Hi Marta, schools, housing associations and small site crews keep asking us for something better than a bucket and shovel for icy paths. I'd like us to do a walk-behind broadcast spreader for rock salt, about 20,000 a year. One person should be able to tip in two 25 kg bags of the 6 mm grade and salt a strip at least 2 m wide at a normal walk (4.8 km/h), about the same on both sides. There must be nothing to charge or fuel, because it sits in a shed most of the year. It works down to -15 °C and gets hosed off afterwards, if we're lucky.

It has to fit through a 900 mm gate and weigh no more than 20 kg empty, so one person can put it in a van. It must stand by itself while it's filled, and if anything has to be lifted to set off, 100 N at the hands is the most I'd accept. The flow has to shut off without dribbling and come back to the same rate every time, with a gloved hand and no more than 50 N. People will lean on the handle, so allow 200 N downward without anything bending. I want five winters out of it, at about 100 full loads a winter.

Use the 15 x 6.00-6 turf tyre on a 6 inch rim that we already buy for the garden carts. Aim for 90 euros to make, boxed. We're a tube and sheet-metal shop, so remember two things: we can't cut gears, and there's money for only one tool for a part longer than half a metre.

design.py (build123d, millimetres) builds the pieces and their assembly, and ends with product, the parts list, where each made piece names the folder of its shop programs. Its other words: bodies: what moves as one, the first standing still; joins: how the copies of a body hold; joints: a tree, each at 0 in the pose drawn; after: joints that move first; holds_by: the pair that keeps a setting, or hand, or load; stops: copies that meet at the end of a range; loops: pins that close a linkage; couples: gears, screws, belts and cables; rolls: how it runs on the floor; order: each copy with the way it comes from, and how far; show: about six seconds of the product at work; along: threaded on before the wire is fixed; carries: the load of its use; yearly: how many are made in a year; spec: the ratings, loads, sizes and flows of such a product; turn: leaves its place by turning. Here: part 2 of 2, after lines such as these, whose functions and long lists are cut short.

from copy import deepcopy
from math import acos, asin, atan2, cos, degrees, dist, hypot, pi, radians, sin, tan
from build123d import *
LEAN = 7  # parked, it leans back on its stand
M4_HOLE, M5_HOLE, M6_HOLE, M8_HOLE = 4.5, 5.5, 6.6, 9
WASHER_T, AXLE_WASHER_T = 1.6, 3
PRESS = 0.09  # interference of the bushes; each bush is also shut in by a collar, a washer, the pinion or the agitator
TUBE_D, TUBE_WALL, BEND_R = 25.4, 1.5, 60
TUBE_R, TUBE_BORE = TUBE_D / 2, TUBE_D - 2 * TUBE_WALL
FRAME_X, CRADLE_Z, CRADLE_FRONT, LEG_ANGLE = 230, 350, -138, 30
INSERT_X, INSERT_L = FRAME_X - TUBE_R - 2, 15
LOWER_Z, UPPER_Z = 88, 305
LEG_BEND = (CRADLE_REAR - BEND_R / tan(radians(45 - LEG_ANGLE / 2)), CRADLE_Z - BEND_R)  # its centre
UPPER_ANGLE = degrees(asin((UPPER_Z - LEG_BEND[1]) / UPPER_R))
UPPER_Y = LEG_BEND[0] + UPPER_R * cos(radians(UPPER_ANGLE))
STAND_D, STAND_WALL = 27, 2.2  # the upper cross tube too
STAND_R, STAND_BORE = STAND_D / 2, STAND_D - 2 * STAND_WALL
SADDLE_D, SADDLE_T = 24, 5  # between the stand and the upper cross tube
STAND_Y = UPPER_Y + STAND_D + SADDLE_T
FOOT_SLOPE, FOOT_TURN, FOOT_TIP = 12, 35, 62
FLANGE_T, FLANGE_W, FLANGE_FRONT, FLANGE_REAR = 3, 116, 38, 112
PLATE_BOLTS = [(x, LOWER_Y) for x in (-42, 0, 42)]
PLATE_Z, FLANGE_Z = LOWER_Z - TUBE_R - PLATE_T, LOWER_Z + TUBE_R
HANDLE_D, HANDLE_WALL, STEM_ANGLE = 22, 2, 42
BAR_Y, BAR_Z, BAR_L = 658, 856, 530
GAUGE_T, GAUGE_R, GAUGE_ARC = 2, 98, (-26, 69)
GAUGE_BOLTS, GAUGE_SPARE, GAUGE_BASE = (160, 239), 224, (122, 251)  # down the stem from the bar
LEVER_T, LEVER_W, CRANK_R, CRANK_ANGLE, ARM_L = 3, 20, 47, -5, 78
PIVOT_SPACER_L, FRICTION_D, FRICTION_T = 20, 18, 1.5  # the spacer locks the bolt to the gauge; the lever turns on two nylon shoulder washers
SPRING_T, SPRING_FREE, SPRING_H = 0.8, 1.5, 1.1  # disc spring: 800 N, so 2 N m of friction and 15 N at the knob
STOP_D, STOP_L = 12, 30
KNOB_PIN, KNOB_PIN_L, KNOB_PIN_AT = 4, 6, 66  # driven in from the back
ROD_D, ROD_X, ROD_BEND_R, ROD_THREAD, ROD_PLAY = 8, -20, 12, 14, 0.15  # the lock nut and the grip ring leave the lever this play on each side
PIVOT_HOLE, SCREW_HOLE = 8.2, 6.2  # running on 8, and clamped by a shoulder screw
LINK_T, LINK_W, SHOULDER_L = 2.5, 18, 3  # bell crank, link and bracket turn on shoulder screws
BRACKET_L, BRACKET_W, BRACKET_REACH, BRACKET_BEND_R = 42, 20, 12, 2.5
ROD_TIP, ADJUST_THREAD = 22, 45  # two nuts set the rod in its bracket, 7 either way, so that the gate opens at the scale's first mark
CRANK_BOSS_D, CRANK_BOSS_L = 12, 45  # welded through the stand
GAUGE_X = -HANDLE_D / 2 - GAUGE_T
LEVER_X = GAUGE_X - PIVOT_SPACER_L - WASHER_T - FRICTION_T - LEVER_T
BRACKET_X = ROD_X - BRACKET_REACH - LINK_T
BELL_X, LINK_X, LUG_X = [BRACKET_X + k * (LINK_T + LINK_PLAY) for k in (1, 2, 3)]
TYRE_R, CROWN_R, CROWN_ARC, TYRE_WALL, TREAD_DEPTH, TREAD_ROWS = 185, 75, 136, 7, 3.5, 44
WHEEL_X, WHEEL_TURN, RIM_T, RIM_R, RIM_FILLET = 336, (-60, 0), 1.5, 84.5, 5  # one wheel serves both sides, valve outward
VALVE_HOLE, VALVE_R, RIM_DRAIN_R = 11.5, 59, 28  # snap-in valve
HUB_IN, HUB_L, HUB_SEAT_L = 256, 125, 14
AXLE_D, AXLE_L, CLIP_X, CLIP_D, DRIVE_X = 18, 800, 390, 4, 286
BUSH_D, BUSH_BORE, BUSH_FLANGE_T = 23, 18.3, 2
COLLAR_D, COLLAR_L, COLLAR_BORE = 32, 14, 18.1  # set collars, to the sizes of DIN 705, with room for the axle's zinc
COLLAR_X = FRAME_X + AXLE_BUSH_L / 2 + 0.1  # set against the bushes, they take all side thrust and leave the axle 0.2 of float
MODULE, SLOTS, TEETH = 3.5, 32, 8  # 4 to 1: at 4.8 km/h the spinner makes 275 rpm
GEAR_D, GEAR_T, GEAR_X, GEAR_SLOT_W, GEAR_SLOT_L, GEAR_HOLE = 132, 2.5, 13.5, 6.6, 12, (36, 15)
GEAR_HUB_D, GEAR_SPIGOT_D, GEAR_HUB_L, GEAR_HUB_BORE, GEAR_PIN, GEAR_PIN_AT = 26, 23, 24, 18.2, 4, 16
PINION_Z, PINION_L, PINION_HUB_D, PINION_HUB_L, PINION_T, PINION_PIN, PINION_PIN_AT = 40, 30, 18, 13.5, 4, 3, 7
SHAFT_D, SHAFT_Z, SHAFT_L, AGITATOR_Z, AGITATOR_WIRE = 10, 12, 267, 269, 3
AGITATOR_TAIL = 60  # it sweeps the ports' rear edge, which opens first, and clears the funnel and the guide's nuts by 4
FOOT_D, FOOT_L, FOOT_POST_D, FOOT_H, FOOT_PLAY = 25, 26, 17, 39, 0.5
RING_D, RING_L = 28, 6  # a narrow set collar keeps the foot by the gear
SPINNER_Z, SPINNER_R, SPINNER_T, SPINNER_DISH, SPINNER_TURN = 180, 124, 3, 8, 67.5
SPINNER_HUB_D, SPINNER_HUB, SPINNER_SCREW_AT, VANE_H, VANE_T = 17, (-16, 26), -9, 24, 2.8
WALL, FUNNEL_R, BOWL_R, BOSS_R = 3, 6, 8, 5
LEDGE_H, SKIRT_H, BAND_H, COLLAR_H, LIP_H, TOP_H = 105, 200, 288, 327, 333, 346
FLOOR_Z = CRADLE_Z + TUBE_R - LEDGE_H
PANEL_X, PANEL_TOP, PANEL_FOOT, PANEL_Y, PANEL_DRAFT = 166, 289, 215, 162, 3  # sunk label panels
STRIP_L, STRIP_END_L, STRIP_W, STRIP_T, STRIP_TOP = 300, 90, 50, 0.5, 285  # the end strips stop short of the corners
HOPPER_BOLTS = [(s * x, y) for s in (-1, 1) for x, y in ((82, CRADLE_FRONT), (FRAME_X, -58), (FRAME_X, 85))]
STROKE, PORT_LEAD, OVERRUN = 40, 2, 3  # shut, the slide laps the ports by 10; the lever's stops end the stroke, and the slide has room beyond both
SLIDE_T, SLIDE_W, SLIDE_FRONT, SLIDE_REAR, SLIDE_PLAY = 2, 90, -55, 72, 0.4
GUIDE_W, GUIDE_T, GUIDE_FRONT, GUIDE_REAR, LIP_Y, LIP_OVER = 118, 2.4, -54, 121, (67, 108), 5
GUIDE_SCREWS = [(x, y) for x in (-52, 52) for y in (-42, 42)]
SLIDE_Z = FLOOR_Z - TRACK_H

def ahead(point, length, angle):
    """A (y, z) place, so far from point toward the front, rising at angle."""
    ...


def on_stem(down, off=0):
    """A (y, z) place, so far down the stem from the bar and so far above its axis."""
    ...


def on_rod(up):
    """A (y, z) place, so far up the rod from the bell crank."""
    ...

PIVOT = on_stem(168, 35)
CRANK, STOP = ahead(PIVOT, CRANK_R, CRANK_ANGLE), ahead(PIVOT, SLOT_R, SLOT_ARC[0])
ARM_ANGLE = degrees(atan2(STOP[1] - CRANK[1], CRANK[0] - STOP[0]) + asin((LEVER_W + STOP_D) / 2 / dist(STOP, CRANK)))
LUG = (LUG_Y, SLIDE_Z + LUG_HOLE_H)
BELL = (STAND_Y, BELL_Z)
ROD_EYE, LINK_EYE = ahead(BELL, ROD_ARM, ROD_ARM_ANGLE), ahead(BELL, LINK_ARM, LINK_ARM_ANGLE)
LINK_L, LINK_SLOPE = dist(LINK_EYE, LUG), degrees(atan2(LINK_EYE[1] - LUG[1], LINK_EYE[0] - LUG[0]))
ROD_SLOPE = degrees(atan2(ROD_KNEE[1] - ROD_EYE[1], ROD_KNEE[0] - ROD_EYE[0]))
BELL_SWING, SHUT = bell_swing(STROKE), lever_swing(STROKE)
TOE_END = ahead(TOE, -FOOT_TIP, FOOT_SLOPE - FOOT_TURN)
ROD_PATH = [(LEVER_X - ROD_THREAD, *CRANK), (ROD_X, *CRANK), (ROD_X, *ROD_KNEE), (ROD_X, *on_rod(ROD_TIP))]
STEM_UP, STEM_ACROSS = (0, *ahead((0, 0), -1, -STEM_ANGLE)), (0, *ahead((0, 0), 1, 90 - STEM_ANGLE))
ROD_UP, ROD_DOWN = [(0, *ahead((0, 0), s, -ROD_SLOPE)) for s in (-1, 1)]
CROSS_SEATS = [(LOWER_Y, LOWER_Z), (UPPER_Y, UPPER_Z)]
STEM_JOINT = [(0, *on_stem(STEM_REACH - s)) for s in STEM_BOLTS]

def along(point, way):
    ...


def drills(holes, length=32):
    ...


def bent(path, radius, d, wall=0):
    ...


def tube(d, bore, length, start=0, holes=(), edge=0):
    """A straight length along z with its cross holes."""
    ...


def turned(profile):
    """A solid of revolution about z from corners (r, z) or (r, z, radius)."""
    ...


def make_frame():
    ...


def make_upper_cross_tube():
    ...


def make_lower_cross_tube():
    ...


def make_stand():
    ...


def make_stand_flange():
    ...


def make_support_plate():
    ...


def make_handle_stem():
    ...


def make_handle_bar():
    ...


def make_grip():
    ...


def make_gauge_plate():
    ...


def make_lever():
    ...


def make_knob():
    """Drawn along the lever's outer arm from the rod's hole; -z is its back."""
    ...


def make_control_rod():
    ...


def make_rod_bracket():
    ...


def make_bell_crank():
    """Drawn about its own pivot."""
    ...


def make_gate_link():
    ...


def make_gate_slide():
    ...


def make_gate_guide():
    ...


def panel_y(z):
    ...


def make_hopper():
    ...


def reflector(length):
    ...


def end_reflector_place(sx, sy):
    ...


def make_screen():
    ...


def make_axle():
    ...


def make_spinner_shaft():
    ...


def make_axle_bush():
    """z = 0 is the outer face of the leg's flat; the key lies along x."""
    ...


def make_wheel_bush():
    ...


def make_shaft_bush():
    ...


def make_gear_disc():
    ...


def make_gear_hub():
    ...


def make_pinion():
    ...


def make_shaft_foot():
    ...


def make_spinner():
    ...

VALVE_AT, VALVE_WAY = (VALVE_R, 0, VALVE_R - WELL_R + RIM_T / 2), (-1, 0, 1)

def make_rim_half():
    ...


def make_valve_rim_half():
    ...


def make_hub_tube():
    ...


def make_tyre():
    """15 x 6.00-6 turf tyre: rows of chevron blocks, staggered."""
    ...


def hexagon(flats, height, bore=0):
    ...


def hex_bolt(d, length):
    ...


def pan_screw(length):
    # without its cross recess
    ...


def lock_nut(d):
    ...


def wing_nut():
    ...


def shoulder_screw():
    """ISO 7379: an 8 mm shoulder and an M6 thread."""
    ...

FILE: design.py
def r_clip(shaft, d, tail):
    """The straight leg lies along x through the shaft; the bowed leg presses on it."""
    r, eye, slope = (shaft + d) / 2 - 0.15, shaft / 2 + 14, radians(30)
    apex = r / cos(slope)
    with BuildPart() as clip:
        with BuildLine() as wire:
            FilletPolyline((tail, 0), (-eye - 5, 0), (-eye - 5, r + 2), (-eye + 4, r + 2), (-r, apex - r * tan(slope)), (0, apex), (r, apex - r * tan(slope)), (r + 9, r), radius=3)
        with BuildSketch(Plane.YZ.offset(tail)):
            Circle(d / 2)
        sweep(path=wire.wire())
    return clip.part


def split_pin():
    # along x with its legs spread; the half-round wire is drawn round
    r, w = AXLE_D / 2, CLIP_D / 4 - 0.02
    side = [(r + 9, 9), (r, w), (-r, w), (-r - 2.5, 3), (-r - 7, 3)]
    return bent([(x, y, 0) for x, y in side] + [(x, -y, 0) for x, y in side[::-1]], 2, 2 * w - 0.06)

def grip_ring(shaft, d, thickness):
    """A grooveless circlip: pliers open it, and it springs on to the shaft."""
    return tube(d, shaft - 0.2, thickness) - Box(d, shaft / 5, 4 * thickness, align=(Align.MIN, Align.CENTER, Align.CENTER))


def set_collar(d, length, screw):
    return tube(d, COLLAR_BORE, length) - along((0, 0, length / 2), (0, 1, 0)) * tube(screw, 0, d)


def saddle():
    seat = STAND_R + SADDLE_T / 2
    return tube(SADDLE_D, M8_HOLE, SADDLE_T + 10, -SADDLE_T / 2 - 5) - drills([((0, 0, seat), (0, 1, 0), STAND_D), ((0, 0, -seat), (1, 0, 0), STAND_D)])


def disc_spring():
    rise = SPRING_H - SPRING_T
    return turned([(3.1, rise), (FRICTION_D / 2, 0), (FRICTION_D / 2, SPRING_T), (3.1, SPRING_H)])


def valve():
    # its stem is bent to point along the axle; drawn solid with its cap on
    r, t, knee = VALVE_HOLE / 2, RIM_T / 2, Vector(VALVE_AT) + Vector(VALVE_WAY).normalized() * 12
    base = along(VALVE_AT, VALVE_WAY) * turned([(0, -5), (8.5, -5), (8.5, -t), (r, -t), (r, t), (7, t), (4, 8), (0, 8)])
    return base + bent([Vector(VALVE_AT), knee, knee + (0, 0, 6)], 6, 6) + Pos(knee) * turned([(0, 5), (4.8, 5), (4.8, 14, 1), (0, 14)])


def tube_plug():
    # its ribs are drawn as one plain spigot
    return turned([(0, 0), (STAND_R, 0), (STAND_R, 4, 2), (0, 4)]) + tube(STAND_BORE + PRESS, STAND_BORE - 4, 12, -12)


CHASSIS = Pos(0, 0, TYRE_R) * Rot(-LEAN, 0, 0)


def at(x, y, z, way=(0, 0, 1)):
    return CHASSIS * along((x, y, z), way) if way != (0, 0, 1) else CHASSIS * Pos(x, y, z)


def across(x, point=(0, 0), side=1):
    """A place whose z runs along the axle, to the right or the left."""
    return CHASSIS * Pos(x, *point) * Rot(0, 90 * side, 0)


def upright(x, point):
    """A place for pieces drawn in (y, z)."""
    return CHASSIS * Location(Plane.YZ.offset(x)) * Pos(*point)


def spot(x, y, z):
    return [round(v, 3) for v in (CHASSIS * Pos(x, y, z)).position]


def way(x, y, z):
    return [round(v, 5) for v in (Rot(-LEAN, 0, 0) * Pos(x, y, z)).position]


if __name__ == "__main__":
    SIDES = (-1, 1)
    STEM = CHASSIS * Pos(0, BAR_Y, BAR_Z) * Rot(STEM_ANGLE - 90, 0, 0)
    SHAFT = CHASSIS * Rot(0, 0, SPINNER_TURN)
    WHEELS = [across(0, side=s) * Rot(0, 0, turn) for s, turn in zip(SIDES, WHEEL_TURN)]
    COLLARS, RING = [across(s * COLLAR_X, side=s) for s in SIDES], across(-FOOT_L / 2 - FOOT_PLAY, side=-1)
    LEVER_FACES = [across(LEVER_X + LEVER_T, PIVOT), across(LEVER_X, PIVOT, -1)]
    ROD_SHOULDERS = [across(LEVER_X + LEVER_T + ROD_PLAY, CRANK), across(LEVER_X - ROD_PLAY, CRANK, -1)]
    LINK_PINS = [(across(BELL_X, ROD_EYE, -1), LINK_T), (across(BELL_X + LINK_T, LINK_EYE), LINK_T), (across(LUG_X, LUG, -1), SLIDE_T)]  # the face that each shoulder bears on, and the sheet behind it
    LEG_OUT, HUB_OUT, LEDGE_TOP = FRAME_X + TUBE_WALL, HUB_IN + HUB_L, FLOOR_Z + LEDGE_H + WALL
    tyre, rim_half, valve_rim_half, hub_tube = make_tyre(), make_rim_half(), make_valve_rim_half(), make_hub_tube()
    axle_bush, wheel_bush, shaft_bush, grip, end_reflector = make_axle_bush(), make_wheel_bush(), make_shaft_bush(), make_grip(), reflector(STRIP_END_L)
    m6x45, m6x40, m6x35, m6_nut, m8_nut = hex_bolt(6, 45), hex_bolt(6, 40), hex_bolt(6, 35), lock_nut(6), lock_nut(8)
    large_washer, m8_washer = tube(18, 6.4, WASHER_T), tube(16, 8.4, WASHER_T)
    assembly = Compound(children=[
        CHASSIS * make_frame(),  # Frame-1
        across(0, CROSS_SEATS[0]) * Rot(0, 0, -LEG_ANGLE) * make_lower_cross_tube(),  # Lower cross tube-1
        across(0, CROSS_SEATS[1]) * Rot(0, 0, UPPER_ANGLE) * make_upper_cross_tube(),  # Upper cross tube-1
        *[across(s * INSERT_X, p, s) * tube(TUBE_BORE - 0.2, 6, INSERT_L, -INSERT_L) for p in CROSS_SEATS for s in SIDES],  # Tube insert
        *[across(s * (FRAME_X + TUBE_R), p, s) * m6x40 for p in CROSS_SEATS for s in SIDES],  # Cross tube bolt, thread lock
        CHASSIS * make_stand(),  # Stand-1
        at(0, 0, FLANGE_Z) * make_stand_flange(),  # Stand flange-1

        at(0, *TOE_END, (0, *ahead((0, 0), -1, FOOT_SLOPE - FOOT_TURN))) * tube_plug(),  # Tube plug-1
        at(0, (UPPER_Y + STAND_Y) / 2, UPPER_Z) * Rot(-90, 0, 0) * saddle(),  # Stand saddle-1
        *[at(0, y + s * STAND_R, UPPER_Z, (0, s, 0)) * m8_washer for y, s in ((STAND_Y, 1), (UPPER_Y, -1))],  # Stand washer
        at(0, STAND_Y + STAND_R + WASHER_T, UPPER_Z, (0, 1, 0)) * hex_bolt(8, 75),  # Stand bolt-1
        at(0, UPPER_Y - STAND_R - WASHER_T, UPPER_Z, (0, -1, 0)) * m8_nut,  # Stand nut-1
        at(0, 0, PLATE_Z) * make_support_plate(),  # Support plate-1

        *[at(x, y, FLANGE_Z + FLANGE_T) * m6x40 for x, y in PLATE_BOLTS],  # Plate bolt
        *[at(x, y, PLATE_Z, (0, 0, -1)) * m6_nut for x, y in PLATE_BOLTS],  # Plate nut
        across(0) * make_axle(),  # Axle-1
        *[across(s * LEG_OUT, side=s) * Rot(0, 0, s * (90 - LEG_ANGLE) - 90) * axle_bush for s in SIDES],  # Axle bush
        *[place * set_collar(COLLAR_D, COLLAR_L, 6) for place in COLLARS],  # Axle collar
        *[place * along((0, AXLE_D / 2 + 8, COLLAR_L / 2), (0, 1, 0)) * tube(6, 0, 8, -8) for place in COLLARS],  # Collar screw, thread lock
        *[across(s * x, side=s * k) * wheel_bush for x, k in ((HUB_IN, -1), (HUB_OUT, 1)) for s in SIDES],  # Wheel bush
        *[across(s * (HUB_OUT + BUSH_FLANGE_T + 0.5), side=s) * tube(34, 19, AXLE_WASHER_T) for s in SIDES],  # Axle washer
        *[across(s * CLIP_X) * split_pin() for s in SIDES],  # Split pin
        *[place * Pos(0, 0, HUB_IN) * hub_tube for place in WHEELS],  # Hub tube
        *[place * Pos(0, 0, WHEEL_X) * Rot(180, 0, 0) * rim_half for place in WHEELS],  # Rim half
        *[place * Pos(0, 0, WHEEL_X) * valve_rim_half for place in WHEELS],  # Valve rim half
        *[place * Pos(0, 0, WHEEL_X) * valve() for place in WHEELS],  # Valve
        *[across(s * WHEEL_X) * Rot(0, 0, -LEAN) * tyre for s in SIDES],  # Tyre
        at(DRIVE_X, -TUBE_R, 0, (0, -1, 0)) * hex_bolt(5, 35),  # Drive bolt-1
        at(DRIVE_X, TUBE_R, 0, (0, 1, 0)) * lock_nut(5),  # Drive nut-1
        upright(GEAR_X, (0, 0)) * make_gear_disc(),  # Gear disc-1
        across(GEAR_X) * make_gear_hub(),  # Gear hub-1
        at(GEAR_X + GEAR_PIN_AT, 0, 0, (0, 1, 0)) * tube(GEAR_PIN, GEAR_PIN - 1.6, GEAR_HUB_D, -GEAR_HUB_D / 2),  # Gear pin-1
        CHASSIS * make_shaft_foot(),  # Shaft foot-1
        RING * set_collar(RING_D, RING_L, 4),  # Retaining ring-1
        RING * along((0, AXLE_D / 2 + 5, RING_L / 2), (0, 1, 0)) * tube(4, 0, 5, -5),  # Ring screw, thread lock-1
        SHAFT * Pos(0, 0, SHAFT_Z) * make_spinner_shaft(),  # Spinner shaft-1
        *[at(0, 0, z, (0, 0, s)) * shaft_bush for z, s in ((PLATE_Z, -1), (FLOOR_Z + WALL, 1))],  # Shaft bush
        SHAFT * Pos(0, 0, PINION_Z) * make_pinion(),  # Pinion-1
        SHAFT * along((0, 0, PINION_Z + PINION_PIN_AT), (1, 0, 0)) * tube(PINION_PIN, PINION_PIN - 1.2, PINION_HUB_D, -PINION_HUB_D / 2),  # Pinion pin-1
        SHAFT * Pos(0, 0, SPINNER_Z) * make_spinner(),  # Spinner-1
        SHAFT * along((SPINNER_HUB_D / 2 - 0.1, 0, SPINNER_Z + SPINNER_SCREW_AT), (1, 0, 0)) * pan_screw(25),  # Spinner screw-1
        SHAFT * along((0.1 - SPINNER_HUB_D / 2, 0, SPINNER_Z + SPINNER_SCREW_AT), (-1, 0, 0)) * lock_nut(4),  # Spinner nut-1
        SHAFT * Pos(0, 0, AGITATOR_Z) * r_clip(SHAFT_D, AGITATOR_WIRE, AGITATOR_TAIL),  # Agitator clip-1
        at(0, 0, FLOOR_Z) * make_hopper(),  # Hopper-1
        *[at(x, y, LEDGE_TOP) * large_washer for x, y in HOPPER_BOLTS],  # Hopper washer
        *[at(x, y, LEDGE_TOP + WASHER_T) * m6x40 for x, y in HOPPER_BOLTS],  # Hopper bolt
        *[at(x, y, CRADLE_Z - TUBE_R, (0, 0, -1)) * m6_nut for x, y in HOPPER_BOLTS],  # Hopper nut
        at(0, 0, LEDGE_TOP) * make_screen(),  # Screen-1
        at(0, -panel_y(STRIP_TOP - STRIP_W / 2), FLOOR_Z + STRIP_TOP - STRIP_W / 2) * Rot(90 + PANEL_DRAFT, 0, 0) * reflector(STRIP_L),  # Front reflector-1
        *[CHASSIS * end_reflector_place(sx, sy) * end_reflector for sx in SIDES for sy in SIDES],  # End reflector
        at(0, 0, SLIDE_Z) * make_gate_slide(),  # Gate slide-1
        at(0, 0, SLIDE_Z) * make_gate_guide(),  # Gate guide-1
        *[at(x, y, SLIDE_Z - GUIDE_T, (0, 0, -1)) * pan_screw(16) for x, y in GUIDE_SCREWS],  # Guide screw
        *[at(x, y, FLOOR_Z + WALL) * lock_nut(4) for x, y in GUIDE_SCREWS],  # Guide nut
        STEM * make_handle_stem(),  # Handle stem-1
        across(0, (BAR_Y, BAR_Z)) * make_handle_bar(),  # Handle bar-1
        *[across(s * BAR_L / 2, (BAR_Y, BAR_Z), s) * grip for s in SIDES],  # Grip
        *[at(*p, STEM_ACROSS) * Pos(0, 0, STAND_R) * m6x35 for p in STEM_JOINT],  # Stem bolt
        *[at(*p, STEM_ACROSS) * Rot(180, 0, 0) * Pos(0, 0, STAND_R) * m6_nut for p in STEM_JOINT],  # Stem nut
        upright(GAUGE_X, PIVOT) * make_gauge_plate(),  # Gauge plate-1
        *[across(GAUGE_X, on_stem(s), -1) * m6x35 for s in GAUGE_BOLTS],  # Gauge bolt
        *[across(HANDLE_D / 2, on_stem(s)) * m6_nut for s in GAUGE_BOLTS],  # Gauge nut
        across(GAUGE_X + GAUGE_T, PIVOT) * m6x45,  # Pivot bolt-1
        across(GAUGE_X, PIVOT, -1) * hexagon(10, PIVOT_SPACER_L, 6),  # Pivot spacer-1
        upright(LEVER_X, PIVOT) * make_lever(),  # Lever-1
        *[face * (tube(FRICTION_D, 6.1, FRICTION_T) + tube(PIVOT_HOLE - 0.1, 6.1, 1.4, -1.4)) for face in LEVER_FACES],  # Friction washer
        *[face * Pos(0, 0, FRICTION_T) * large_washer for face in LEVER_FACES],  # Pivot washer
        LEVER_FACES[1] * Pos(0, 0, FRICTION_T + WASHER_T) * disc_spring(),  # Disc spring-1
        LEVER_FACES[1] * Pos(0, 0, FRICTION_T + WASHER_T + SPRING_H) * m6_nut,  # Pivot nut-1
        upright(LEVER_X + LEVER_T / 2, CRANK) * Rot(0, 0, -ARM_ANGLE) * Rot(0, 180, 0) * make_knob(),  # Knob-1
        across(LEVER_X, ahead(CRANK, KNOB_PIN_AT, ARM_ANGLE)) * tube(KNOB_PIN, KNOB_PIN - 1.6, KNOB_PIN_L),  # Knob pin-1
        across(GAUGE_X - STOP_L, STOP, -1) * m6x45,  # Stop bolt-1
        across(GAUGE_X, STOP, -1) * tube(STOP_D, 6, STOP_L),  # Stop sleeve-1
        across(GAUGE_X + GAUGE_T, STOP) * tube(12, 6.4, WASHER_T),  # Stop washer-1
        across(GAUGE_X + GAUGE_T + WASHER_T, STOP) * wing_nut(),  # Wing nut-1
        CHASSIS * make_control_rod(),  # Control rod-1
        *[place * m8_washer for place in ROD_SHOULDERS],  # Rod washer
        ROD_SHOULDERS[0] * Pos(0, 0, WASHER_T) * grip_ring(ROD_D, 13, 0.8),  # Rod ring-1
        ROD_SHOULDERS[1] * Pos(0, 0, WASHER_T) * m8_nut,  # Rod nut-1
        at(ROD_X, *on_rod(BRACKET_L), ROD_DOWN) * m8_nut,  # Rod nut-2
        at(ROD_X, *on_rod(BRACKET_L + LINK_T), ROD_UP) * hexagon(13, 6.8, ROD_D),  # Adjusting nut-1
        upright(BRACKET_X, ROD_EYE) * Rot(0, 0, ROD_SLOPE) * make_rod_bracket(),  # Rod bracket-1
        upright(BELL_X, BELL) * make_bell_crank(),  # Bell crank-1
        across(LINK_X, BELL) * tube(CRANK_BOSS_D, 6, CRANK_BOSS_L),  # Crank boss-1
        across(LINK_X - SHOULDER_L, BELL, -1) * shoulder_screw(),  # Crank bolt, thread lock-1
        upright(LINK_X, LUG) * Rot(0, 0, LINK_SLOPE) * make_gate_link(),  # Gate link-1
        *[place * Pos(0, 0, SHOULDER_L) * shoulder_screw() for place, _ in LINK_PINS],  # Link screw
        *[place * Rot(180, 0, 0) * Pos(0, 0, sheet) * m6_nut for place, sheet in LINK_PINS],  # Link nut
    ])

BLACK, GREY, ZINC = "black paint", "#a9bcd4 paint", "zinc steel"
MADE = {  # the PP is an impact copolymer with a UV stabiliser
    "Frame": ("structural steel S355", BLACK), "Lower cross tube": ("mild steel S235", BLACK), "Upper cross tube": ("structural steel S355", BLACK),
    "Stand": ("structural steel S355", BLACK), "Stand flange": ("mild steel S235", BLACK), "Support plate": ("mild steel S235", BLACK),
    "Handle stem": ("structural steel S355", BLACK), "Handle bar": ("structural steel S355", BLACK), "Grip": ("TPE", "black rubber"),
    "Gauge plate": ("structural steel S355", ZINC), "Lever": ("structural steel S355", BLACK), "Knob": ("PA6-GF30", "black plastic"), "Control rod": ("structural steel S355", ZINC),
    "Rod bracket": ("mild steel S235", ZINC), "Bell crank": ("mild steel S235", ZINC), "Gate link": ("mild steel S235", ZINC),
    "Hopper": ("PP", "#fa3c10 plastic"), "Screen": ("PP", "black plastic"),
    "Gate slide": ("stainless steel 316", "stainless steel"), "Gate guide": ("PP-GF30", "black plastic"),
    "Axle": ("steel C45", ZINC), "Axle bush": ("acetal (POM)", "black plastic"), "Gear disc": ("mild steel S235", ZINC), "Gear hub": ("mild steel S235", ZINC),
    "Pinion": ("sintered stainless steel", "stainless steel"), "Spinner shaft": ("stainless steel 316", "stainless steel"), "Shaft bush": ("acetal (POM)", "black plastic"),
    "Shaft foot": ("acetal (POM)", "black plastic"), "Spinner": ("PP", "black plastic"),
    "Wheel bush": ("PA6", "black plastic"), "Hub tube": ("mild steel S235", GREY), "Rim half": ("steel DC01", GREY), "Valve rim half": ("steel DC01", GREY)}
CROSS_BOLT, COLLAR_SCREW, RING_SCREW, CRANK_BOLT = [f"{name}, thread lock" for name in ("Cross tube bolt", "Collar screw", "Ring screw", "Crank bolt")]
FASTENERS = {  # bolts through tubes are tightened to 4 N m, the stand's to 10
    "ISO4017 M6x45": ["Pivot bolt", "Stop bolt"], "ISO4017 M6x40": [CROSS_BOLT, "Plate bolt", "Hopper bolt"], "ISO4017 M6x35": ["Stem bolt", "Gauge bolt"],
    "ISO4017 M8x75": ["Stand bolt"], "ISO4017 M5x35": ["Drive bolt"], "ISO7045 M4x25": ["Spinner screw"], "ISO7045 M4x16": ["Guide screw"], "ISO4026 M6x8": [COLLAR_SCREW], "ISO4026 M4x5": [RING_SCREW],
    "ISO10511 M4": ["Spinner nut", "Guide nut"], "ISO7040 M5": ["Drive nut"], "ISO7040 M8": ["Stand nut", "Rod nut"], "ISO4032 M8": ["Adjusting nut"],
    "ISO7040 M6": ["Plate nut", "Hopper nut", "Stem nut", "Gauge nut", "Pivot nut", "Link nut"], "DIN315 M6": ["Wing nut"],
    "ISO7089 M8": ["Rod washer", "Stand washer"], "ISO7089 M6": ["Stop washer"]}
X = [1, 0, 0]


def copies(name, *numbers):
    return [f"{name}-{n}" for n in numbers]


def put(names, source, travel):
    return {"put": names.split(", ") if isinstance(names, str) else names, "from": way(*source), "travel": travel}


def thread(start, end, male=False, d=6, pitch=1):
    return {"male": male, "d": d, "pitch": pitch, "from": list(start), "to": list(end)}


def stainless(name, grams, material="stainless steel 304", **more):
    return {"bought": name, "material": material, "finish": "stainless steel", "grams": grams, **more}


def wheel(n):
    return [f"{name}-{n}" for name in ("Hub tube", "Rim half", "Valve rim half", "Valve", "Tyre")] + copies("Wheel bush", n, n + 2)


def wheel_steps(n, side):
    # the rim is welded and coated before the valve goes in; the tyre is levered over a flange
    hub, half, valve_half, stem, cover, inner, outer = wheel(n)
    inward, outward, turn = (-side, 0, 0), (side, 0, 0), radians(WHEEL_TURN[n - 1])
    return {"group": f"wheel {n}", "steps": [
        {"put": [hub]}, put(half, inward, 120), put(valve_half, outward, 120), put(stem, (-side, sin(turn), -side * cos(turn)), 40), put(cover, outward, 160),
        put(inner, inward, 20), put(outer, outward, 20)]}


LEFT, RIGHT, FRONT, BACK, UP, DOWN = (-1, 0, 0), (1, 0, 0), (0, -1, 0), (0, 1, 0), (0, 0, 1), (0, 0, -1)
PIN_WAY, PIN_BACK = [(s * cos(radians(SPINNER_TURN)), s * sin(radians(SPINNER_TURN)), 0) for s in (1, -1)]
LEG_DOWN, SIX, SPRING_STEEL = (0, *ahead((0, 0), 1, LEG_ANGLE - 90)), range(1, 7), "stainless spring steel 301"

product = {
    "name": "Walk-behind broadcast spreader for salt",
    "yearly": 20000,
    "pieces": {
        **{name: {"folder": name.lower().replace(" ", "_"), "material": material, "finish": finish} for name, (material, finish) in MADE.items()},
        **{name: {"bought": size, "finish": "stainless steel"} for size, names in FASTENERS.items() for name in names},
        "Friction washer": {"bought": "nylon shoulder washer M6, flange 18 x 1.5", "material": "PA6", "finish": "black plastic", "grams": 0.5},
        "Tyre": {"bought": "tubeless turf tyre 15 x 6.00-6", "material": "rubber NR", "finish": "black rubber", "grams": 2300},
        "Valve": {"bought": "snap-in tyre valve for an 11.5 hole, bent 45 degrees", "material": "rubber EPDM", "finish": "black rubber", "grams": 7},
        "Tube insert": {"bought": "weld-in threaded tube end M6 for 25.4 x 1.5 tube", "material": "mild steel S235", "finish": BLACK, "grams": 42,
                        "threads": [thread((0, 0, 0), (0, 0, -INSERT_L))]},
        "Front reflector": {"bought": "self-adhesive reflective tape 300 x 50", "material": "PET", "finish": "#e4dfe6 plastic", "grams": 8},
        "End reflector": {"bought": "self-adhesive reflective tape 90 x 50", "material": "PET", "finish": "#e4dfe6 plastic", "grams": 2},
        "Tube plug": {"bought": "ribbed tube plug 27", "material": "LDPE", "finish": "black plastic", "grams": 3},
        "Stand saddle": {"bought": "crossed saddle spacer M8 for 27 mm tubes", "material": "PA6-GF30", "finish": "black plastic", "grams": 5},
        **{name: stainless("large washer ISO 7093 M6", 3, "stainless steel 316") for name in ("Hopper washer", "Pivot washer")},
        "Axle washer": stainless("plain washer ISO 7089 M18", 15),
        "Split pin": stainless("split pin ISO 1234 4 x 32", 2, set=True),
        "Agitator clip": stainless("long R-clip 3 mm for a 10 mm shaft", 7, SPRING_STEEL, flexible=True),
        "Retaining ring": stainless("narrow set collar 18 x 28 x 6, tapped M4", 16, threads=[thread((0, COLLAR_BORE / 2, RING_L / 2), (0, RING_D / 2, RING_L / 2), d=4, pitch=0.7)]),
        "Rod ring": stainless("grip ring, a grooveless retaining clip for an 8 mm shaft", 0.5, SPRING_STEEL, flexible=True),
        "Disc spring": stainless(f"disc spring DIN 2093 {FRICTION_D} x 6.2 x {SPRING_T}, {SPRING_FREE} high when free", 1.4, SPRING_STEEL),
        # spring pins are drawn as driven in, closed and at the size of their holes
        "Gear pin": stainless("spring pin ISO 8752 4 x 26", 1.6, SPRING_STEEL),
        "Pinion pin": stainless("spring pin ISO 8752 3 x 18", 0.6, SPRING_STEEL),
        "Knob pin": stainless("spring pin ISO 8752 4 x 6", 0.4, SPRING_STEEL),
        **{name: stainless("shoulder screw, shoulder 8 x 3, M6", 9, threads=[thread((0, 0, -SHOULDER_L), (0, 0, -SHOULDER_L - 11), True)]) for name in (CRANK_BOLT, "Link screw")},
        "Pivot spacer": stainless("hexagon threaded spacer M6 x 20", 9, threads=[thread((0, 0, 0), (0, 0, PIVOT_SPACER_L))]),
        "Axle collar": {"bought": "set collar 18 x 32 x 14, tapped M6", "material": "steel", "finish": ZINC, "grams": 59,
                        "threads": [thread((0, COLLAR_BORE / 2, COLLAR_L / 2), (0, COLLAR_D / 2, COLLAR_L / 2))]},
        "Crank boss": {"bought": "unplated round threaded spacer M6 x 12 x 45", "material": "mild steel S235", "finish": BLACK, "grams": 30, "threads": [thread((0, 0, 0), (0, 0, CRANK_BOSS_L))]},
        "Stop sleeve": {"bought": "round threaded spacer M6 x 12 x 30", "material": "steel", "finish": ZINC, "grams": 20, "threads": [thread((0, 0, 0), (0, 0, STOP_L))]}},

    "bodies": {
        "frame": ["Frame-1"],
        # the axle washers lie loose on the axle, and the rod washers on their rods
        "axle": ["Axle-1", "Gear disc-1", "Gear hub-1", "Gear pin-1", "Retaining ring-1", f"{RING_SCREW}-1", "Drive bolt-1", "Drive nut-1", *wheel(2),
                 *[copy for name in ("Axle collar", COLLAR_SCREW, "Axle washer", "Split pin") for copy in copies(name, 1, 2)]],
        "idler": wheel(1),
        "spinner": ["Spinner shaft-1", "Pinion-1", "Pinion pin-1", "Spinner-1", "Spinner screw-1", "Spinner nut-1", "Agitator clip-1"],
        "lever": ["Lever-1", "Knob-1", "Knob pin-1"],
        "rod": ["Control rod-1", "Rod bracket-1", "Adjusting nut-1", "Rod ring-1", *copies("Rod nut", 1, 2), *copies("Rod washer", 1, 2)],
        "bell crank": ["Bell crank-1", *copies("Link screw", 1, 2), *copies("Link nut", 1, 2)],
        "link": ["Gate link-1"],
        "gate": ["Gate slide-1", "Link screw-3", "Link nut-3"],
        "stop": ["Stop bolt-1", "Stop sleeve-1", "Stop washer-1", "Wing nut-1"]},

    "joins": [
        ["Stand flange-1", "Stand-1", "weld"], ["Crank boss-1", "Stand-1", "weld"], ["Handle stem-1", "Handle bar-1", "weld"], ["Gear hub-1", "Gear disc-1", "weld"],  # MIG fillets
        *[[f"{half}-{n}", f"Hub tube-{n}", "weld"] for n in (1, 2) for half in ("Rim half", "Valve rim half")],  # MIG fillets
        *[[f"Rim half-{n}", f"Valve rim half-{n}", "weld"] for n in (1, 2)],  # airtight seam weld round the webs
        *[[f"Tyre-{n}", f"{half}-{n}", "press"] for n in (1, 2) for half in ("Rim half", "Valve rim half")],  # the beads grip their tapered seats
        *[[f"Valve-{n}", f"Valve rim half-{n}", "snap"] for n in (1, 2)],
        *[[f"Axle bush-{n}", "Frame-1", "press"] for n in (1, 2)],
        *[[f"Wheel bush-{n + k}", f"Hub tube-{n}", "press"] for n in (1, 2) for k in (0, 2)],
        *[[f"Tube insert-{n}", f"{'Lower' if n < 3 else 'Upper'} cross tube-1", "weld"] for n in (1, 2, 3, 4)],  # inside the notched ends
        *[[f"Grip-{n}", "Handle bar-1", "press"] for n in (1, 2)],
        *[[strip, "Hopper-1", "glue"] for strip in ["Front reflector-1", *copies("End reflector", 1, 2, 3, 4)]],  # self-adhesive
        ["Tube plug-1", "Stand-1", "press"], ["Knob-1", "Lever-1", "press"], ["Knob pin-1", "Lever-1", "press"], ["Screen-1", "Hopper-1", "rests"],
        ["Shaft bush-1", "Support plate-1", "press"], ["Shaft bush-2", "Hopper-1", "press"],
        ["Gear pin-1", "Axle-1", "press"], ["Gear pin-1", "Gear hub-1", "press"], ["Pinion pin-1", "Spinner shaft-1", "press"], ["Pinion pin-1", "Pinion-1", "press"],
        ["Rod ring-1", "Control rod-1", "clamp"], ["Agitator clip-1", "Spinner shaft-1", "clamp"]],
    "joints": [
        {"name": "drive wheel", "type": "hinge", "on": "frame", "moves": "axle", "at": spot(0, 0, 0), "axis": X},
        {"name": "free wheel", "type": "hinge", "on": "frame", "moves": "idler", "at": spot(-WHEEL_X, 0, 0), "axis": X},
        {"name": "spinner", "type": "hinge", "on": "frame", "moves": "spinner", "at": spot(0, 0, SPINNER_Z), "axis": way(*UP)},
        {"name": "lever", "type": "hinge", "on": "frame", "moves": "lever", "at": spot(LEVER_X, *PIVOT), "axis": [-1, 0, 0], "range": [0, SHUT], "holds_by": ["Friction washer-2", "Lever-1"]},
        {"name": "rod", "type": "hinge", "on": "lever", "moves": "rod", "at": spot(LEVER_X, *CRANK), "axis": X},
        {"name": "bell crank", "type": "hinge", "on": "frame", "moves": "bell crank", "at": spot(BELL_X, *BELL), "axis": X, "range": [0, BELL_SWING]},
        {"name": "link", "type": "hinge", "on": "bell crank", "moves": "link", "at": spot(BELL_X, *LINK_EYE), "axis": X},
        {"name": "gate", "type": "slide", "on": "frame", "moves": "gate", "at": spot(0, 0, SLIDE_Z), "axis": way(*BACK), "range": [0, STROKE]},
        # the stop slides in the gauge's slot, which is an arc about the pivot
        {"name": "rate stop", "type": "hinge", "on": "frame", "moves": "stop", "at": spot(GAUGE_X, *PIVOT), "axis": [-1, 0, 0], "range": [0, SHUT],
         "after": {"lever": SHUT}, "holds_by": ["Stop washer-1", "Gauge plate-1"]}],
    "loops": [{"between": ["rod", "bell crank"], "at": spot(BELL_X, *ROD_EYE), "axis": X}, {"between": ["link", "gate"], "at": spot(LUG_X, *LUG), "axis": X}],
    "stops": [{"joint": "lever", "at": 0, "between": ["Lever-1", "Stop sleeve-1"]}, {"joint": "lever", "at": SHUT, "between": ["Knob-1", "Gauge plate-1"]},
              {"joint": "rate stop", "at": 0, "between": ["Stop bolt-1", "Gauge plate-1"]}, {"joint": "rate stop", "at": SHUT, "between": ["Stop sleeve-1", "Lever-1"]}],
    "couples": [{"follows": "spinner", "drive": "drive wheel", "ratio": -SLOTS / TEETH, "between": ["Pinion-1", "Gear disc-1"]}],
    "rolls": {"along": [0, -1, 0], "wheels": [["drive wheel", "Tyre-2"], ["free wheel", "Tyre-1"]]},
    "order": [
        {"put": ["Frame-1"]},
        # the notched cross tubes slide up the legs, which spring apart as they pass the pressed ends; the upper one goes on round the bend
        {"group": "upper tube", "steps": [{"put": ["Upper cross tube-1"]}, put("Tube insert-3", LEFT, 30), put("Tube insert-4", RIGHT, 30)]},
        {**put("@upper tube", LEG_DOWN, 350), "turn": {"at": spot(0, *LEG_BEND), "axis": X, "angle": -UPPER_ANGLE - LEG_ANGLE}},
        {"group": "lower tube", "steps": [{"put": ["Lower cross tube-1"]}, put("Tube insert-1", LEFT, 30), put("Tube insert-2", RIGHT, 30)]}, put("@lower tube", LEG_DOWN, 150),
        put([*copies(CROSS_BOLT, 1, 3), "Axle bush-1"], LEFT, 45), put([*copies(CROSS_BOLT, 2, 4), "Axle bush-2"], RIGHT, 45),
        {"group": "gear", "steps": [{"put": ["Gear hub-1"]}, put("Gear disc-1", LEFT, 10)]},
        put("@gear", FRONT, 100), put("Shaft foot-1", FRONT, 100), put("Retaining ring-1", FRONT, 100),
        put("Axle-1", RIGHT, 680), put("Gear pin-1", FRONT, 30),
        put("Axle collar-1", LEFT, 180), put("Axle collar-2", RIGHT, 180), put([*copies(COLLAR_SCREW, 1, 2), f"{RING_SCREW}-1"], BACK, 15),
        {"group": "stand", "steps": [{"put": ["Stand-1"]}, put("Stand flange-1", FRONT, 40), put("Crank boss-1", LEFT, 50), put("Tube plug-1", (0, *ahead((0, 0), -1, FOOT_SLOPE - FOOT_TURN)), 20)]},
        put("Stand saddle-1", BACK, 20), put("@stand", BACK, 200), put("Stand washer-1", BACK, 10), put("Stand bolt-1", BACK, 80), put("Stand washer-2", FRONT, 20), put("Stand nut-1", FRONT, 20),
        {"group": "support", "steps": [{"put": ["Support plate-1"]}, put("Shaft bush-1", DOWN, 15)]}, put("@support", LEFT, 140),
        put(copies("Plate bolt", 1, 2, 3), UP, 45), put(copies("Plate nut", 1, 2, 3), DOWN, 12),
        put("Pinion-1", LEFT, 80), put("Spinner shaft-1", UP, 120), put("Pinion pin-1", PIN_BACK, 25),
        put("Spinner-1", UP, 130), put("Spinner screw-1", PIN_WAY, 30), put("Spinner nut-1", PIN_BACK, 15),
        wheel_steps(1, -1), put("@wheel 1", LEFT, 180), wheel_steps(2, 1), put("@wheel 2", RIGHT, 180),
        {"put": ["Drive bolt-1"], "path": [way(0, -42, 0), way(-36, 0, 0), way(0, -160, 0)]}, {"put": ["Drive nut-1"], "path": [way(0, 15, 0), way(-36, 0, 0), way(0, 180, 0)]},
        put("Axle washer-1", LEFT, 25), put("Axle washer-2", RIGHT, 25), put(copies("Split pin", 1, 2), UP, 30),
        {"group": "gate", "steps": [{"put": ["Gate guide-1"]}, put("Gate slide-1", FRONT, 165)]},
        {"group": "hopper", "steps": [
            {"put": ["Hopper-1"]}, put("Front reflector-1", FRONT, 20), put(copies("End reflector", 1, 2), LEFT, 20), put(copies("End reflector", 3, 4), RIGHT, 20),
            put("@gate", DOWN, 30), put(copies("Guide screw", 1, 2, 3, 4), DOWN, 20), put(copies("Guide nut", 1, 2, 3, 4), UP, 15), put("Shaft bush-2", UP, 15)]},
        put("@hopper", UP, 150), put(copies("Hopper washer", *SIX), UP, 20), put(copies("Hopper bolt", *SIX), UP, 45), put(copies("Hopper nut", *SIX), DOWN, 15),
        put("Agitator clip-1", PIN_BACK, AGITATOR_TAIL + 7), put("Screen-1", UP, 260),
        {"group": "handle", "steps": [
            {"put": ["Handle stem-1"]}, put("Handle bar-1", STEM_UP, 30), put("Grip-1", LEFT, 200), put("Grip-2", RIGHT, 200),
            put("Gauge plate-1", LEFT, 20), put(copies("Gauge bolt", 1, 2), LEFT, 40), put(copies("Gauge nut", 1, 2), RIGHT, 20)]},
        put("@handle", STEM_UP, 130), put(copies("Stem bolt", 1, 2), STEM_ACROSS, 40), put(copies("Stem nut", 1, 2), [-v for v in STEM_ACROSS], 15),
        put("Pivot bolt-1", RIGHT, 50), put("Pivot spacer-1", LEFT, 45), put("Pivot washer-1", LEFT, 25), put("Friction washer-1", LEFT, 25),
        {"group": "linkage", "steps": [
            {"put": ["Bell crank-1"]}, put("Rod bracket-1", LEFT, 30), put("Link screw-1", LEFT, 20), put("Link nut-1", RIGHT, 15),
            put("Gate link-1", RIGHT, 20), put("Link screw-2", RIGHT, 20), put("Link nut-2", LEFT, 15)]},
        {"put": ["@linkage"], "path": [way(-5, 0, 0), way(0, 200, 0)]}, put([f"{CRANK_BOLT}-1", "Link screw-3"], LEFT, 20), put("Link nut-3", RIGHT, 15),
        {"group": "rod", "steps": [{"put": ["Control rod-1"]}, put("Adjusting nut-1", ROD_DOWN, 35), put("Rod ring-1", LEFT, 25), put("Rod washer-1", LEFT, 25)]},
        {"put": ["@rod"], "path": [way(*[26 * v for v in ROD_UP]), way(-60, 0, 0)]}, {"put": ["Rod nut-2"], "path": [way(*[21 * v for v in ROD_DOWN]), way(30, 0, 0)]},
        {"group": "lever", "steps": [{"put": ["Lever-1"]}, put("Knob-1", (0, *ahead((0, 0), 1, ARM_ANGLE)), 40), put("Knob pin-1", RIGHT, 15)]},
        put("@lever", LEFT, 30), put("Rod washer-2, Friction washer-2", LEFT, 20), put("Rod nut-1, Pivot washer-2", LEFT, 20), put("Disc spring-1", LEFT, 20), put("Pivot nut-1", LEFT, 20),
        put("Stop sleeve-1", LEFT, 40), put("Stop bolt-1", LEFT, 50), put("Stop washer-1", RIGHT, 20), put("Wing nut-1", RIGHT, 20)],
    "show": [{"move": {"lever": SHUT}, "seconds": 1}, {"move": {"roll": 200}, "seconds": 0.8, "steady": True}, {"move": {"lever": 0, "roll": 400}, "seconds": 0.8, "steady": True},
             {"move": {"roll": 1100}, "seconds": 2.8, "steady": True}, {"move": {"lever": SHUT, "roll": 1300}, "seconds": 0.8, "steady": True}],
    "carries": [{"on": ["Hopper-1"], "newtons": 560, "at": spot(0, 0, FLOOR_Z + SKIRT_H)}],  # 57 kg of salt, at its centre
    "spec": {"use": "outdoor", "size": [800, None, None], "grams": 18300, "loads": [{"joint": "lever", "newtons": 100}, {"on": "Handle bar-1", "newtons": 200, "way": [0, 0, -1]}],
             "work": [{"drive": "lever", "by": "hand", "out": "gate", "travel": STROKE, "newtons": 15}]}}
product["pieces"]["Control rod"]["threads"] = [thread(ROD_PATH[0], (LEVER_X, *CRANK), True, ROD_D, 1.25), thread(ROD_PATH[-1], (ROD_X, *on_rod(ROD_TIP + ADJUST_THREAD)), True, ROD_D, 1.25)]
